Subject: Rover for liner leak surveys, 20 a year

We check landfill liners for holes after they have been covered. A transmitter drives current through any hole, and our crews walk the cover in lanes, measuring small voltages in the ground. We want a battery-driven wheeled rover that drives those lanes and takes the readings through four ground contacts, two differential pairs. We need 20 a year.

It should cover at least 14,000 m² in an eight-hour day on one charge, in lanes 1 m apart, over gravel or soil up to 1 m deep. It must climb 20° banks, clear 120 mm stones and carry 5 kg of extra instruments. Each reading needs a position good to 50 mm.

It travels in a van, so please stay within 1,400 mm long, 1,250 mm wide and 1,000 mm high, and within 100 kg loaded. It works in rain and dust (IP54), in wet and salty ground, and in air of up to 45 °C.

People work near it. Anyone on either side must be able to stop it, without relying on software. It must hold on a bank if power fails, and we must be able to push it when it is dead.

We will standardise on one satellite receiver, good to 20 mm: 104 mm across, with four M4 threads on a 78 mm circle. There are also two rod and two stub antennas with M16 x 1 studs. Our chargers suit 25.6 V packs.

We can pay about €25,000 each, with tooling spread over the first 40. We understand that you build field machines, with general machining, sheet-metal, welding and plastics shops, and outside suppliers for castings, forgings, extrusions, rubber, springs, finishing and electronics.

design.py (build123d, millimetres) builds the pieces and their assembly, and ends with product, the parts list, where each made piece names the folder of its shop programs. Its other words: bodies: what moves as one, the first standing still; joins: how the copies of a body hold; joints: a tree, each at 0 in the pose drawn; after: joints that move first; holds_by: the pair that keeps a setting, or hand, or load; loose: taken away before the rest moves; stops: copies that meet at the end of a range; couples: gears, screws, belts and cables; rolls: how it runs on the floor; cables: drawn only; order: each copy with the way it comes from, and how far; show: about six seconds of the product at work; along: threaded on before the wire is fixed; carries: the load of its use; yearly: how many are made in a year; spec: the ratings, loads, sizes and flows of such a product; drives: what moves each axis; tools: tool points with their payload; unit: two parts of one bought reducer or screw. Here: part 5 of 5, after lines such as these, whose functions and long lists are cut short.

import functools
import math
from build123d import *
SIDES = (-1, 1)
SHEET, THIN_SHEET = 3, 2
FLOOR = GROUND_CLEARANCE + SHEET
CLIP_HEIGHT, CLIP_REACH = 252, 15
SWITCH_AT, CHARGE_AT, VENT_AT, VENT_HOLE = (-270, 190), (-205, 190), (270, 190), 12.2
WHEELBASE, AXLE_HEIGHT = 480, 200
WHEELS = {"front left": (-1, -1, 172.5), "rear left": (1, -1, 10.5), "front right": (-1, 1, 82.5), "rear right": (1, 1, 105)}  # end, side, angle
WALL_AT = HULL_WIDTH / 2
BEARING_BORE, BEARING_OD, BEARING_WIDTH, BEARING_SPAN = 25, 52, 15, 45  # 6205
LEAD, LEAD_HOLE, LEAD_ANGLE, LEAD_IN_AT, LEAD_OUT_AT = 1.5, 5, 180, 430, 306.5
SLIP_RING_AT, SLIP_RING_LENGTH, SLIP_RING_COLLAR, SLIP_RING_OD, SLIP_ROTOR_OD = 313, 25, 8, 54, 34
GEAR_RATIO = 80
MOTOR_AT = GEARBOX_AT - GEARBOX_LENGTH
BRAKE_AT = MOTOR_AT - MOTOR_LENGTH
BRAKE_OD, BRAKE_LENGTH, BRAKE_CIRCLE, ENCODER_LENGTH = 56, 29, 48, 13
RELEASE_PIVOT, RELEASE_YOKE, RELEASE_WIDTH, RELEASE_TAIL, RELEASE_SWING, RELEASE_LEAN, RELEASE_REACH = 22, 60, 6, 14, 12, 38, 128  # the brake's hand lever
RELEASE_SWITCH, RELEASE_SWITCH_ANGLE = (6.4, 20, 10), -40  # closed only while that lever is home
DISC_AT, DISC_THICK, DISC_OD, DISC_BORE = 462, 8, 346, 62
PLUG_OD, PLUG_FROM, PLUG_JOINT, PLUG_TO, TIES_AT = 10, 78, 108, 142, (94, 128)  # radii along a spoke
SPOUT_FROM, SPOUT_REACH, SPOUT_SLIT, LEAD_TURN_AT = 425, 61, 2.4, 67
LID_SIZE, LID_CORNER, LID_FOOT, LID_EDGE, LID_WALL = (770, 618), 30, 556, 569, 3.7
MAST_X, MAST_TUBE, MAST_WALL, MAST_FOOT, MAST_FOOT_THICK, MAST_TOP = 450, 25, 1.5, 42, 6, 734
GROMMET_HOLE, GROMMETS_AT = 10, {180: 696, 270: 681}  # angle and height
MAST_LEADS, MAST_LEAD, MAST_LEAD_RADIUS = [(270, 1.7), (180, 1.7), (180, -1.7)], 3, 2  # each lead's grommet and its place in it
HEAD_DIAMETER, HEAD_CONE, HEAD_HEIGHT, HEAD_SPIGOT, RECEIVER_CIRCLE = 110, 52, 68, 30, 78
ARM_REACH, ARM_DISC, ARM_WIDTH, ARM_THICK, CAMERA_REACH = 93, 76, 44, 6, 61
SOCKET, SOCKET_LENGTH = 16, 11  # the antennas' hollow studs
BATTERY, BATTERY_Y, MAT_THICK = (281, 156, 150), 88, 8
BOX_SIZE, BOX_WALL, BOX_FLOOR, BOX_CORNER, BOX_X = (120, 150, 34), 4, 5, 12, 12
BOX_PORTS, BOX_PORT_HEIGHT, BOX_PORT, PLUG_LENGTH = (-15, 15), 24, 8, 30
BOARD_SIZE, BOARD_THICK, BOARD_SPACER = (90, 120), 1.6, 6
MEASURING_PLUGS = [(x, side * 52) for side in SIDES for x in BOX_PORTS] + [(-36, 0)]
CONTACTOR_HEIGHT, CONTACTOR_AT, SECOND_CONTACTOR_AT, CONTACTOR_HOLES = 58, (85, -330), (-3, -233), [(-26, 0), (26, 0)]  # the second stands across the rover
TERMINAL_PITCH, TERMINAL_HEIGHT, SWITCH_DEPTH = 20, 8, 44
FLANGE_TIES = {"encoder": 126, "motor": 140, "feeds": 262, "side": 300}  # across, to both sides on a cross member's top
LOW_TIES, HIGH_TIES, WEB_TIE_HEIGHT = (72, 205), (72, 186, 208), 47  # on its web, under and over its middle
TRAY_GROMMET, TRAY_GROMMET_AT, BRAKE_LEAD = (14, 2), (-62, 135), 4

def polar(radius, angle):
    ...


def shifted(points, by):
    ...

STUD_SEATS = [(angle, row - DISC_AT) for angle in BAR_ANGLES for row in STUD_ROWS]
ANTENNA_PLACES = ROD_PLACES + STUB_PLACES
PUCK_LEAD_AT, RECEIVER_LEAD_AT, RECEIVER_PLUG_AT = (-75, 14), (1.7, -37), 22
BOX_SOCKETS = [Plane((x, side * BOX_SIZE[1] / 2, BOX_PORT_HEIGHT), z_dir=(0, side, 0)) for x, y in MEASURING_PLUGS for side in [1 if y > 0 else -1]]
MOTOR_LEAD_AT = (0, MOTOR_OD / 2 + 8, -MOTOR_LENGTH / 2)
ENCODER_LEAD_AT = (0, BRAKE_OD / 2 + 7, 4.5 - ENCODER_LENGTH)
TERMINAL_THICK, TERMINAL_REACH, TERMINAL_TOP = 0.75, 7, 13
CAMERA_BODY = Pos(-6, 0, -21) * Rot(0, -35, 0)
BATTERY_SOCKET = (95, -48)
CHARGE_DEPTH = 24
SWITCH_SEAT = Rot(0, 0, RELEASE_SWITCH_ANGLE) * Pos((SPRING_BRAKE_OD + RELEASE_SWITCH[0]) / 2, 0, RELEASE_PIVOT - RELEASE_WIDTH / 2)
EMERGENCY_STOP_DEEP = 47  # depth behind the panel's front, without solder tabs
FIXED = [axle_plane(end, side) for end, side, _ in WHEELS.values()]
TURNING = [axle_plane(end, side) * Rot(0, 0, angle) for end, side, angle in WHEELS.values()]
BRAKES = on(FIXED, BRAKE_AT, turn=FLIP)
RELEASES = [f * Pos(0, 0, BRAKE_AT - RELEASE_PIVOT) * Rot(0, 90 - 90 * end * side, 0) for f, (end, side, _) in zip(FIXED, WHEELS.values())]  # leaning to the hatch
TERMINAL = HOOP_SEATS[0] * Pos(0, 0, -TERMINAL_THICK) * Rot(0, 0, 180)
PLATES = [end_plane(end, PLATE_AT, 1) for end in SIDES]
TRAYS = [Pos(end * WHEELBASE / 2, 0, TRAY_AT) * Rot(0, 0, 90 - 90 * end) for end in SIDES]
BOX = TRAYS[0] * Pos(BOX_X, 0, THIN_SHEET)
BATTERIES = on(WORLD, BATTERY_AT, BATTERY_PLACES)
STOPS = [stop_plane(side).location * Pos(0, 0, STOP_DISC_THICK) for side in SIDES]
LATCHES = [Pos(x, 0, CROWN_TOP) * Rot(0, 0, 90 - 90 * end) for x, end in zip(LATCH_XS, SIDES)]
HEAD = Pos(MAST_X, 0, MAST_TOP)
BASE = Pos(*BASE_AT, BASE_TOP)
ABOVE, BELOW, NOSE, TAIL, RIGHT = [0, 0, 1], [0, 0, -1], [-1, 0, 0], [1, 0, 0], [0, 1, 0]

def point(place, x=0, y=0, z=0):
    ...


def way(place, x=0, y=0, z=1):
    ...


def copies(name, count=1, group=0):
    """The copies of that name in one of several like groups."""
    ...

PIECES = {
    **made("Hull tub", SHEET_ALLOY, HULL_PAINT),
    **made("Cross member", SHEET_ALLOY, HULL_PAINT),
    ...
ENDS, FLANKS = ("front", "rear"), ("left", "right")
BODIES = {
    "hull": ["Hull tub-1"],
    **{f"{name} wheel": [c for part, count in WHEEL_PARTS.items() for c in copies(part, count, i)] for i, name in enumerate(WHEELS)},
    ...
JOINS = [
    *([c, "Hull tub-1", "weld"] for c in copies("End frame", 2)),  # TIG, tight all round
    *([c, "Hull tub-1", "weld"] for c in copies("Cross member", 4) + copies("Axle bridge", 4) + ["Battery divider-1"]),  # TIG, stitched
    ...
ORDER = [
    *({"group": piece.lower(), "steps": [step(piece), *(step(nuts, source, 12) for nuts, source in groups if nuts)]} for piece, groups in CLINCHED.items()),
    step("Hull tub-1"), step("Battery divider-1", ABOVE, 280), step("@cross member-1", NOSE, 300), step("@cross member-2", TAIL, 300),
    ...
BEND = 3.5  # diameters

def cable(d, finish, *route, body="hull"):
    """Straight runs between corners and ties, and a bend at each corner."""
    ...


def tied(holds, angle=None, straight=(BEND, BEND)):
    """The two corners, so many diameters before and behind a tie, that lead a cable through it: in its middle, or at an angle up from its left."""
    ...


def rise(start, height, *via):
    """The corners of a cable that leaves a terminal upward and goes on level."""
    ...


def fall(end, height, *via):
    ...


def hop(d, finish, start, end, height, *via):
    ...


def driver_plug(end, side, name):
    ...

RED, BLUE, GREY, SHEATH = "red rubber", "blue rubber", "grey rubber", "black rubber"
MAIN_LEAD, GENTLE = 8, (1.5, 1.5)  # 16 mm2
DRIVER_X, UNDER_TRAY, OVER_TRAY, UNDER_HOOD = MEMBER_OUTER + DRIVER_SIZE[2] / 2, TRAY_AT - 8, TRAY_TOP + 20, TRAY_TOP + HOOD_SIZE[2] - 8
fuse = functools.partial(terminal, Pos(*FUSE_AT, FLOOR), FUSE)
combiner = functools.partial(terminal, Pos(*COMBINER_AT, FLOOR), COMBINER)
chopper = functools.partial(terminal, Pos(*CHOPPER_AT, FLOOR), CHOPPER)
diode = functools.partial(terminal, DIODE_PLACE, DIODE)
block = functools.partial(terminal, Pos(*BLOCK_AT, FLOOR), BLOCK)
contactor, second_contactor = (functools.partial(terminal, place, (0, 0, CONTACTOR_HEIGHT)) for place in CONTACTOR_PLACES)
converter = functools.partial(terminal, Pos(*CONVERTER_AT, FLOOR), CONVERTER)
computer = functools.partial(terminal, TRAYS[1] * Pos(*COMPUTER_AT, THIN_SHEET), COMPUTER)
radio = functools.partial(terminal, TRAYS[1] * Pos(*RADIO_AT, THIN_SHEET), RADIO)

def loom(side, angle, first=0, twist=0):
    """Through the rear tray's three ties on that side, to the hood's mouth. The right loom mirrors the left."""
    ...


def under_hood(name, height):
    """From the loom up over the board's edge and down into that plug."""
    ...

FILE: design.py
def supply_cables():
    switch = [[point(PLATES[1], SWITCH_AT[0] + y, SWITCH_AT[1], -z) for z in (SWITCH_DEPTH + 30, SWITCH_DEPTH)] for y in (12, -12)]
    coil = [(*shifted([polar(reach, -35)], CONTACTOR_AT)[0], FLOOR + 35) for reach in (20, 42)]
    coil_link = [(*shifted([polar(20, angle)], at)[0], FLOOR + 42) for angle, at in ((132, CONTACTOR_AT), (-48, SECOND_CONTACTOR_AT))]
    (left_plus, left_minus, left_charge), (right_plus, right_minus, right_charge) = (
        [point(pack, BATTERY_SOCKET[0] + x, BATTERY_SOCKET[1] + y, BATTERY[2] + 28) for x, y in ((5, -5), (-5, -5), (4, 6))] for pack in BATTERIES)
    inlets = [[point(PLATES[1], CHARGE_AT[0] + y, CHARGE_AT[1], THIN_SHEET - CHARGE_DEPTH - z) for z in (25, 0)] for y in (-4, 4)]
    return [
        cable(MAIN_LEAD, RED, *rise(left_plus, 360), tied(("pack", -1), 270, (13, 2)), *fall(combiner(1.5), 200)),
        cable(MAIN_LEAD, SHEATH, *rise(left_minus, 360), tied(("pack", -1), 90, (13, BEND)), *fall(block(2.5, 1), 218)),
        cable(MAIN_LEAD, RED, *rise(right_plus, 360, (118, -15)), tied("strap", 340, (2, 1)), tied(("pack", 1), 270, (7, 2)), *fall(combiner(0.5), 200)),
        cable(MAIN_LEAD, SHEATH, *rise(right_minus, 360, (108, -15)), tied("strap", 200, (2, 1)), tied(("pack", 1), 90, (7, BEND)), *fall(block(1.5, 1), 230)),
        cable(6, SHEATH, *rise(left_charge, 352, (175, -186)), tied("charge", 180), *inlets[0]),
        cable(6, SHEATH, *rise(right_charge, 376, (122, -15)), tied("strap", 90, (2, 2)), (170, -135, 330), (205, -180, 322), tied("charge", 0), *inlets[1]),
        hop(MAIN_LEAD, RED, combiner(-1.5), fuse(-0.5), 210), hop(2, SHEATH, combiner(-0.5), block(2.7, 1.25), 195),
        cable(MAIN_LEAD, RED, *rise(fuse(0.5), 280), tied("switch", 0, (1, 2)), *switch[0]), cable(MAIN_LEAD, RED, *rise(diode(0.5, -0.2), 280), tied("switch", 180, (1, 2)), *switch[1]),
        hop(MAIN_LEAD, RED, diode(0.5, 0.2), block(1.5, -0.75), 212), hop(MAIN_LEAD, RED, diode(-0.7), contactor(0.5, -0.2), 240), hop(MAIN_LEAD, RED, contactor(-0.5, 0.2), second_contactor(0.5), 242),
        hop(MAIN_LEAD, RED, second_contactor(-0.5), block(2.5, -1.25), 242), cable(4, SHEATH, *coil_link),
        hop(7, SHEATH, block(-0.5, 1), chopper(-0.5), 210),
        cable(4, SHEATH, *rise(block(0.5, -1), 300), *loom(-1, 180), *under_hood("supply", 324)),
        cable(3, RED, *rise(block(-0.5, -1), 306), *loom(-1, None), *under_hood("drive rail", 324)),
        cable(4, SHEATH, *coil, (coil[1][0], coil[1][1], 300), (110, -250, 305), *loom(-1, 60), *under_hood("coil", 332)),
        cable(5, SHEATH, *rise(block(0.7, 1), 300), *loom(-1, 0, twist=60), tied(("crossing", 1, 1), 300, GENTLE), tied(("crossing", 1, 0), 0, GENTLE), tied(("lane", 1, 1), 0, (2, BEND)), *fall(converter(-1.5), 250)),
        cable(5, SHEATH, *rise(converter(1.5), 250), tied(("lane", 1, 1), 300, (BEND, 8)), *fall(computer(-2, 1), 365, (230, 200))),
    ]


def drive_cables(i, name, end, side):
    """The feeds of both sides pass over the left axle; the right one goes on under the drivers. The brake's lead comes up through the tray."""
    feed = [*rise(block(end / 2 - 2, -side), 278), *(tied(("feeds", end, k), 90 + 90 * end * side, (1.5, 3)) for k in range(2))]
    if side > 0:
        feed += [(end * (DRIVER_X + 22), -FLANGE_TIES["feeds"] - 4, 278), (end * DRIVER_X, -255, 165), *(tied(("under", end, y), straight=(2.5, 2.5)) for y in sorted(s * y for s in SIDES for y in LOW_TIES)), (end * DRIVER_X, 240, 275)]
    hole, switch = (end * (WHEELBASE / 2 + TRAY_GROMMET_AT[0]), side * TRAY_GROMMET_AT[1]), BRAKES[i] * SWITCH_SEAT
    brake_lead = point(BRAKES[i], 0, -BRAKE_OD / 2 - 14.75, 14.4)
    to_board = loom(side, 0, 2) if end > 0 else [tied(("lane", -1, side), 90 + 90 * side), *loom(side, 300, twist=60)]
    return [
        cable(7, SHEATH, *feed, *fall(driver_plug(end, side, "supply"), UNDER_TRAY)),
        cable(7, SHEATH, *rise(point(FIXED[i] * Pos(0, 0, MOTOR_AT), *MOTOR_LEAD_AT), UNDER_TRAY), tied(("motor", end, side), straight=(3, 0)), *fall(driver_plug(end, side, "motor"), UNDER_TRAY)),
        cable(5, GREY, *rise(point(FIXED[i] * Pos(0, 0, BRAKE_AT - BRAKE_LENGTH), *ENCODER_LEAD_AT), UNDER_TRAY - 1), tied(("encoder", end, side), straight=(4, 0)), *fall(driver_plug(end, side, "encoder"), UNDER_TRAY - 1)),
        cable(BRAKE_LEAD, RED, *rise(brake_lead, 262, hole), (*hole, OVER_TRAY + 2), *to_board, *under_hood(name, UNDER_HOOD)),
        cable(LEAD, SHEATH, *(point(switch, 0, -RELEASE_SWITCH[1] / 2 - y, -5) for y in (0, 10)), brake_lead),
    ]


def electrode_cables(i, name, end, side):
    """From the hoop to the wheel's plug behind a spoke, through the axle to the slip ring's end face, and from its brush to the measuring board."""
    k, behind, rotor = 1 - side + (end > 0), DISC_AT - PLUG_OD / 2, (BEARING_BORE + SLIP_ROTOR_OD) / 4

    def turning(*corners):
        return [point(TURNING[i], *polar(r, LEAD_ANGLE), z) for r, z in corners]

    to_plug = [*(point(TURNING[i] * TERMINAL, TERMINAL_REACH, 0, TERMINAL_TOP + z) for z in (0, 10)), *turning((PLUG_TO + 7, behind), (PLUG_TO, behind))]
    in_axle = turning((PLUG_FROM, behind), (LEAD_TURN_AT, behind), (LEAD_TURN_AT, LEAD_IN_AT), (1, LEAD_IN_AT), (1, LEAD_OUT_AT), (rotor, LEAD_OUT_AT), (rotor, SLIP_RING_AT))
    socket, brush = BOX * BOX_SOCKETS[k].location, point(FIXED[i], 0, SLIP_RING_OD / 2, SLIP_RING_AT + SLIP_RING_LENGTH / 2)
    plug, wall = [point(socket, z=PLUG_LENGTH + z) for z in (15, 0)], side * (WALL_AT - SHEET - 5)
    along_wall = [tied(("electrode", side)), *((x, wall, CLIP_HEIGHT + CLIP_REACH) for x in (30, -30)), (-125, side * 345, 278), tied(("side", side), straight=(2, 6))] * (end > 0)
    return [
        *(cable(LEAD, SHEATH, *corners, body=f"{name} wheel") for corners in (to_plug, in_axle)),
        cable(4, BLUE, *rise(brush, 300), *along_wall, (plug[0][0], side * 240, 312), tied(("box", side), 90 + 90 * end * side, GENTLE), *plug), box_lead(k),
    ]


def box_lead(k):
    inside = point(BOX * BOX_SOCKETS[k].location, z=-BOX_WALL - 2)
    return cable(2, BLUE, *rise(point(BOX, *MEASURING_PLUGS[k], BOX_FLOOR + BOARD_SPACER + BOARD_THICK), inside[2]), inside)


def mast_cable(k, *start):
    """It hangs in a drip loop, enters the tube by a grommet and leaves through the seal in the foot."""
    angle, offset = MAST_LEADS[k]
    entry = GROMMETS_AT[angle]
    loop = [(46, 755)] * (k > 0) + [(52, entry - 24), (30, entry - 24), (25, entry), (MAST_LEAD_RADIUS, entry), (MAST_LEAD_RADIUS, 480)]
    return cable(MAST_LEAD, SHEATH, *start, *(point(Pos(MAST_X, 0) * Rot(0, 0, angle), r, offset, z) for r, z in loop), tied("mast", 90 + 120 * k, (BEND, 10)), *fall(computer(k, 1), 375))


def signal_cables():
    camera, data = HEAD * Pos(-CAMERA_REACH, 0, HEAD_HEIGHT - ARM_THICK) * CAMERA_BODY, [point(BOX * BOX_SOCKETS[4].location, z=PLUG_LENGTH + z) for z in (0, 60)]
    return [
        cable(4, GREY, *rise(driver_plug(1, 1, "along"), 295), tied(("along", 1, 1), straight=(9, BEND)), (215, 205, 297), *loom(1, 180, 1), *under_hood("CAN", 330)),
        *(cable(4, GREY, *rise(driver_plug(end, 1, "across"), 268), *(tied(("across", end, side), straight=GENTLE) for side in SIDES[::-1]), *fall(driver_plug(end, -1, "across"), 268)) for end in SIDES),
        cable(4, GREY, *rise(driver_plug(-1, -1, "along"), 295), tied(("along", -1, -1), straight=(9, BEND)), tied(("lane", -1, -1), 180), tied(("lane", 1, -1), 240), tied(("along", 1, -1), straight=(BEND, 9)), *fall(driver_plug(1, -1, "along"), 295)),
        cable(4, GREY, *rise(computer(-2, -1), 360, (202, 135)), (202, 135, 308), *loom(1, 60, 2), *under_hood("computer", 324)),
        cable(5, GREY, *rise(computer(2, -1), 362, (321, 72)), tied("link", straight=(BEND, 1)), *fall(radio(1.5, 1), 350, (321, -70))),
        cable(4, GREY, *data, tied(("lane", -1, 1), 0), tied(("lane", 1, 1), 0, (BEND, 12)), *fall(computer(-1, 1), 375, (250, 205))), box_lead(4),
        *(cable(5, SHEATH, *(point(place, z=-EMERGENCY_STOP_DEEP - z) for z in (0, 45)), (20, side * 330, 380), tied(("stop", side)), *loom(side, 120), *under_hood(f"{flank} stop", UNDER_HOOD - 5))
          for flank, side, place in zip(FLANKS, SIDES, STOPS)),
        mast_cable(0, *(point(HEAD, *RECEIVER_LEAD_AT, RECEIVER_PLUG_AT - z) for z in (0, 8))),
        mast_cable(1, point(camera, 5, -1.7, -11)),
        mast_cable(2, point(HEAD, *PUCK_LEAD_AT, HEAD_HEIGHT), point(HEAD, *PUCK_LEAD_AT, 48), point(HEAD, -50, 14, 32)),
        *(cable(3, SHEATH, *rise(point(BASE, *at, -SOCKET_LENGTH), 500), tied("antennas", 45 + 90 * k, (BEND, 10)), *fall(radio(k - 1.5, -1), 375)) for k, at in enumerate(ANTENNA_PLACES)),
    ]


# Rails
#   25.6 V from each pack, 60 A: through the pack's own fuse and 16 mm2 leads to the combiner, whose ideal diodes let nothing flow
#     from pack to pack or back to a pulled plug. Minus floats.
#   Charging, 2 x 15 A: two separate pairs of 2.5 mm2 from the socket in the rear plate to the packs, whose own boards watch cells and thermistor.
#   25.6 V battery rail, 60 A: 16 mm2 from the combiner through the 60 A main fuse and the main switch to the blocking diode's input.
#   25.6 V drive rail, 4 x 14 A: from the diode's output through two contactors in series and a 20 A blade fuse to each driver and to the chopper, 2 x 2.5 mm2.
#     The chopper holds it under 30 V while the motors brake. The control board measures it through a 2 A fuse, and precharges it only when both contactors have reported open and are about to close.
#   25.6 V electronics rail, 2 x 7.5 A: from the diode's input through the fuse block to the control board (10 A plug, ideal diode of 20 milliohm) and the converter, 2 x 1 mm2. The motors
#     can't feed it, so the main switch, a blown fuse or a pack's cut-out drops the contactors and closes the brakes, downhill too.
#   12 V, 5 A: from the converter to the computer, which feeds radio, receiver, camera and measuring board through their data cables.
#   5 V, 0.5 A: made on the control board; the measuring board has an isolated converter, a linear regulator and a filter of its own.
# Loads and inputs
#   Each motor (13 A rated, 16 A at peak torque): its own driver, which draws 14 A at most; 3 x 2.5 mm2 and five Hall wires in one 7 mm cable.
#   Each brake (24 V, 0.38 A): its own plug on the control board, 4 x 0.34 mm2. Two cores feed its coil from the electronics rail, and two go to its release switch.
#   Each encoder: its driver's encoder input, six cores.
#   Contactors: 4 x 0.34 mm2 from the control board to the first and on to the second: a feed for each coil, their minus, and their mirror contacts in series.
#   Drivers: CAN from the control board to rear right, rear left, front left and front right, which has the terminator.
#   Stop buttons: four cores each to the control board. The first NC contacts lie in series with the four release switches and the first contactor's coil (24 V, 0.2 A),
#     the second with the second contactor's coil and the four brakes' coils. So either button cuts the drive rail and closes the brakes, and no motor runs while a lever is tipped, without software.
#   Electrodes: a lead from each contact hoop through a plug, the axle and the slip ring, then a shielded lead to its own input of the measuring board, which tests it for a break and for contact with the ground.
#   Receiver, camera and puck antenna: down the mast to the computer. Rod and stub antennas: a coax each to the radio. There is no fan.
CABLES = [
    *supply_cables(), *signal_cables(),
    *(c for i, (name, (end, side, _)) in enumerate(WHEELS.items()) for c in drive_cables(i, name, end, side) + electrode_cables(i, name, end, side)),
]
WHEEL_JOINTS = [f"{name} wheel" for name in WHEELS]
UNLATCHED = {f"{end} latch": 90 for end in ENDS}

product = {
    "name": "Geomembrane leak inspection rover",
    "yearly": 20,
    "pieces": PIECES,
    "bodies": BODIES,
    "joins": JOINS,

    "joints": [
        *({"name": f"{name} {part}", "type": "hinge", "on": "hull", "moves": f"{name} {part}", "at": point(place, z=station), "axis": [0, -1, 0]}
          for part, station in (("wheel", DISC_AT), ("rotor", MOTOR_AT)) for name, place in zip(WHEELS, FIXED)),
        # With its four brake levers tipped, in reach under the lid, a dead rover is pushed by its handle. It can't drive again until all four are home
        *({"name": f"{name} release", "type": "hinge", "on": "hull", "moves": f"{name} release", "at": point(place), "axis": way(frame, -1, 0, 0), "range": [0, RELEASE_SWING], "holds_by": [f"Brake lever-{n}", f"Brake body-{n}"]}
          for n, (name, frame, place) in enumerate(zip(WHEELS, FIXED, RELEASES), 1)),
        {"name": "main switch", "type": "hinge", "on": "hull", "moves": "main switch", "at": point(PLATES[1], *SWITCH_AT), "axis": TAIL, "range": [0, 90], "holds_by": ["Main switch knob-1", "Main switch-1"]},
        # The lid is lifted clear of its seat and then carried forward, from under the mast's arm
        {"name": "lid", "type": "slide", "on": "hull", "moves": "lid", "at": [0, 0, LID_EDGE], "axis": ABOVE, "range": [0, 160], "loose": True, "after": UNLATCHED},
        *({"name": f"{end} latch", "type": "hinge", "on": "lid", "moves": f"{end} latch", "at": point(place), "axis": ABOVE, "range": [0, 90], "holds_by": [f"Latch spindle-{n}", f"Latch housing-{n}"]}
          for n, (end, place) in enumerate(zip(ENDS, LATCHES), 1)),
        *({"name": f"{flank} stop", "type": "slide", "on": "hull", "moves": f"{flank} stop", "at": point(place), "axis": way(place, z=-1), "range": [0, 5], "holds_by": [f"Stop head-{n}", f"Stop body-{n}"]}
          for n, (flank, place) in enumerate(zip(FLANKS, STOPS), 1)),
    ],
    "stops": [
        *({"joint": f"{name} release", "at": at, "between": [f"Brake lever-{n}", f"Brake body-{n}"]} for n, name in enumerate(WHEELS, 1) for at in (0, RELEASE_SWING)),
        *({"joint": "main switch", "at": at, "between": ["Main switch knob-1", "Main switch-1"]} for at in (0, 90)),
        *({"joint": f"{end} latch", "at": at, "between": [f"Latch spindle-{n}", f"Latch housing-{n}"]} for n, end in enumerate(ENDS, 1) for at in (0, 90)),
        *({"joint": f"{flank} stop", "at": 5, "between": [f"Stop head-{n}", f"Stop body-{n}"]} for n, flank in enumerate(FLANKS, 1)),
    ],
    "couples": [{"follows": f"{name} rotor", "drive": f"{name} wheel", "ratio": GEAR_RATIO, "between": [f"Gearbox sun-{n}", f"Gearbox output-{n}"], "unit": True} for n, name in enumerate(WHEELS, 1)],
    # 0.64 N m x 80 x 0.8 = 41 N m; the driver limits the peak; 4,000 rpm / 80 = 300 degrees a second, or 1.05 m/s
    "drives": [{"joint": joint, "by": [f"Motor stator-{n}", f"Motor rotor-{n}"], "rated": 40, "peak": 50, "speed": 300, "brake": True} for n, joint in enumerate(WHEEL_JOINTS, 1)],
    "rolls": {"along": NOSE, "wheels": [[joint, f"Band-{i + 1}", *copies("Stud", len(STUD_SEATS), i)] for i, joint in enumerate(WHEEL_JOINTS)]},
    "tools": [{"on": "Equipment tray-1", "at": point(TRAYS[0], z=THIN_SHEET), "payload_kg": 5}],
    "carries": [{"on": ["Equipment tray-1"], "newtons": 50}],
    "cables": CABLES,
    "order": ORDER,
    "show": [
        {"move": {"roll": 1200}, "seconds": 2.5}, {"move": {"roll": 0}, "seconds": 2},
        {"move": UNLATCHED, "seconds": 0.5}, {"move": {"lid": 160}, "seconds": 1}, {"move": {"lid": 0}, "seconds": 0.8}, {"move": dict.fromkeys(UNLATCHED, 0), "seconds": 0.4},
    ],
    "spec": {"size": [1225, 1108, 850], "grams": 75000, "volts": 25.6, "watts": 190, "run_hours": 8, "ip": 54},
}
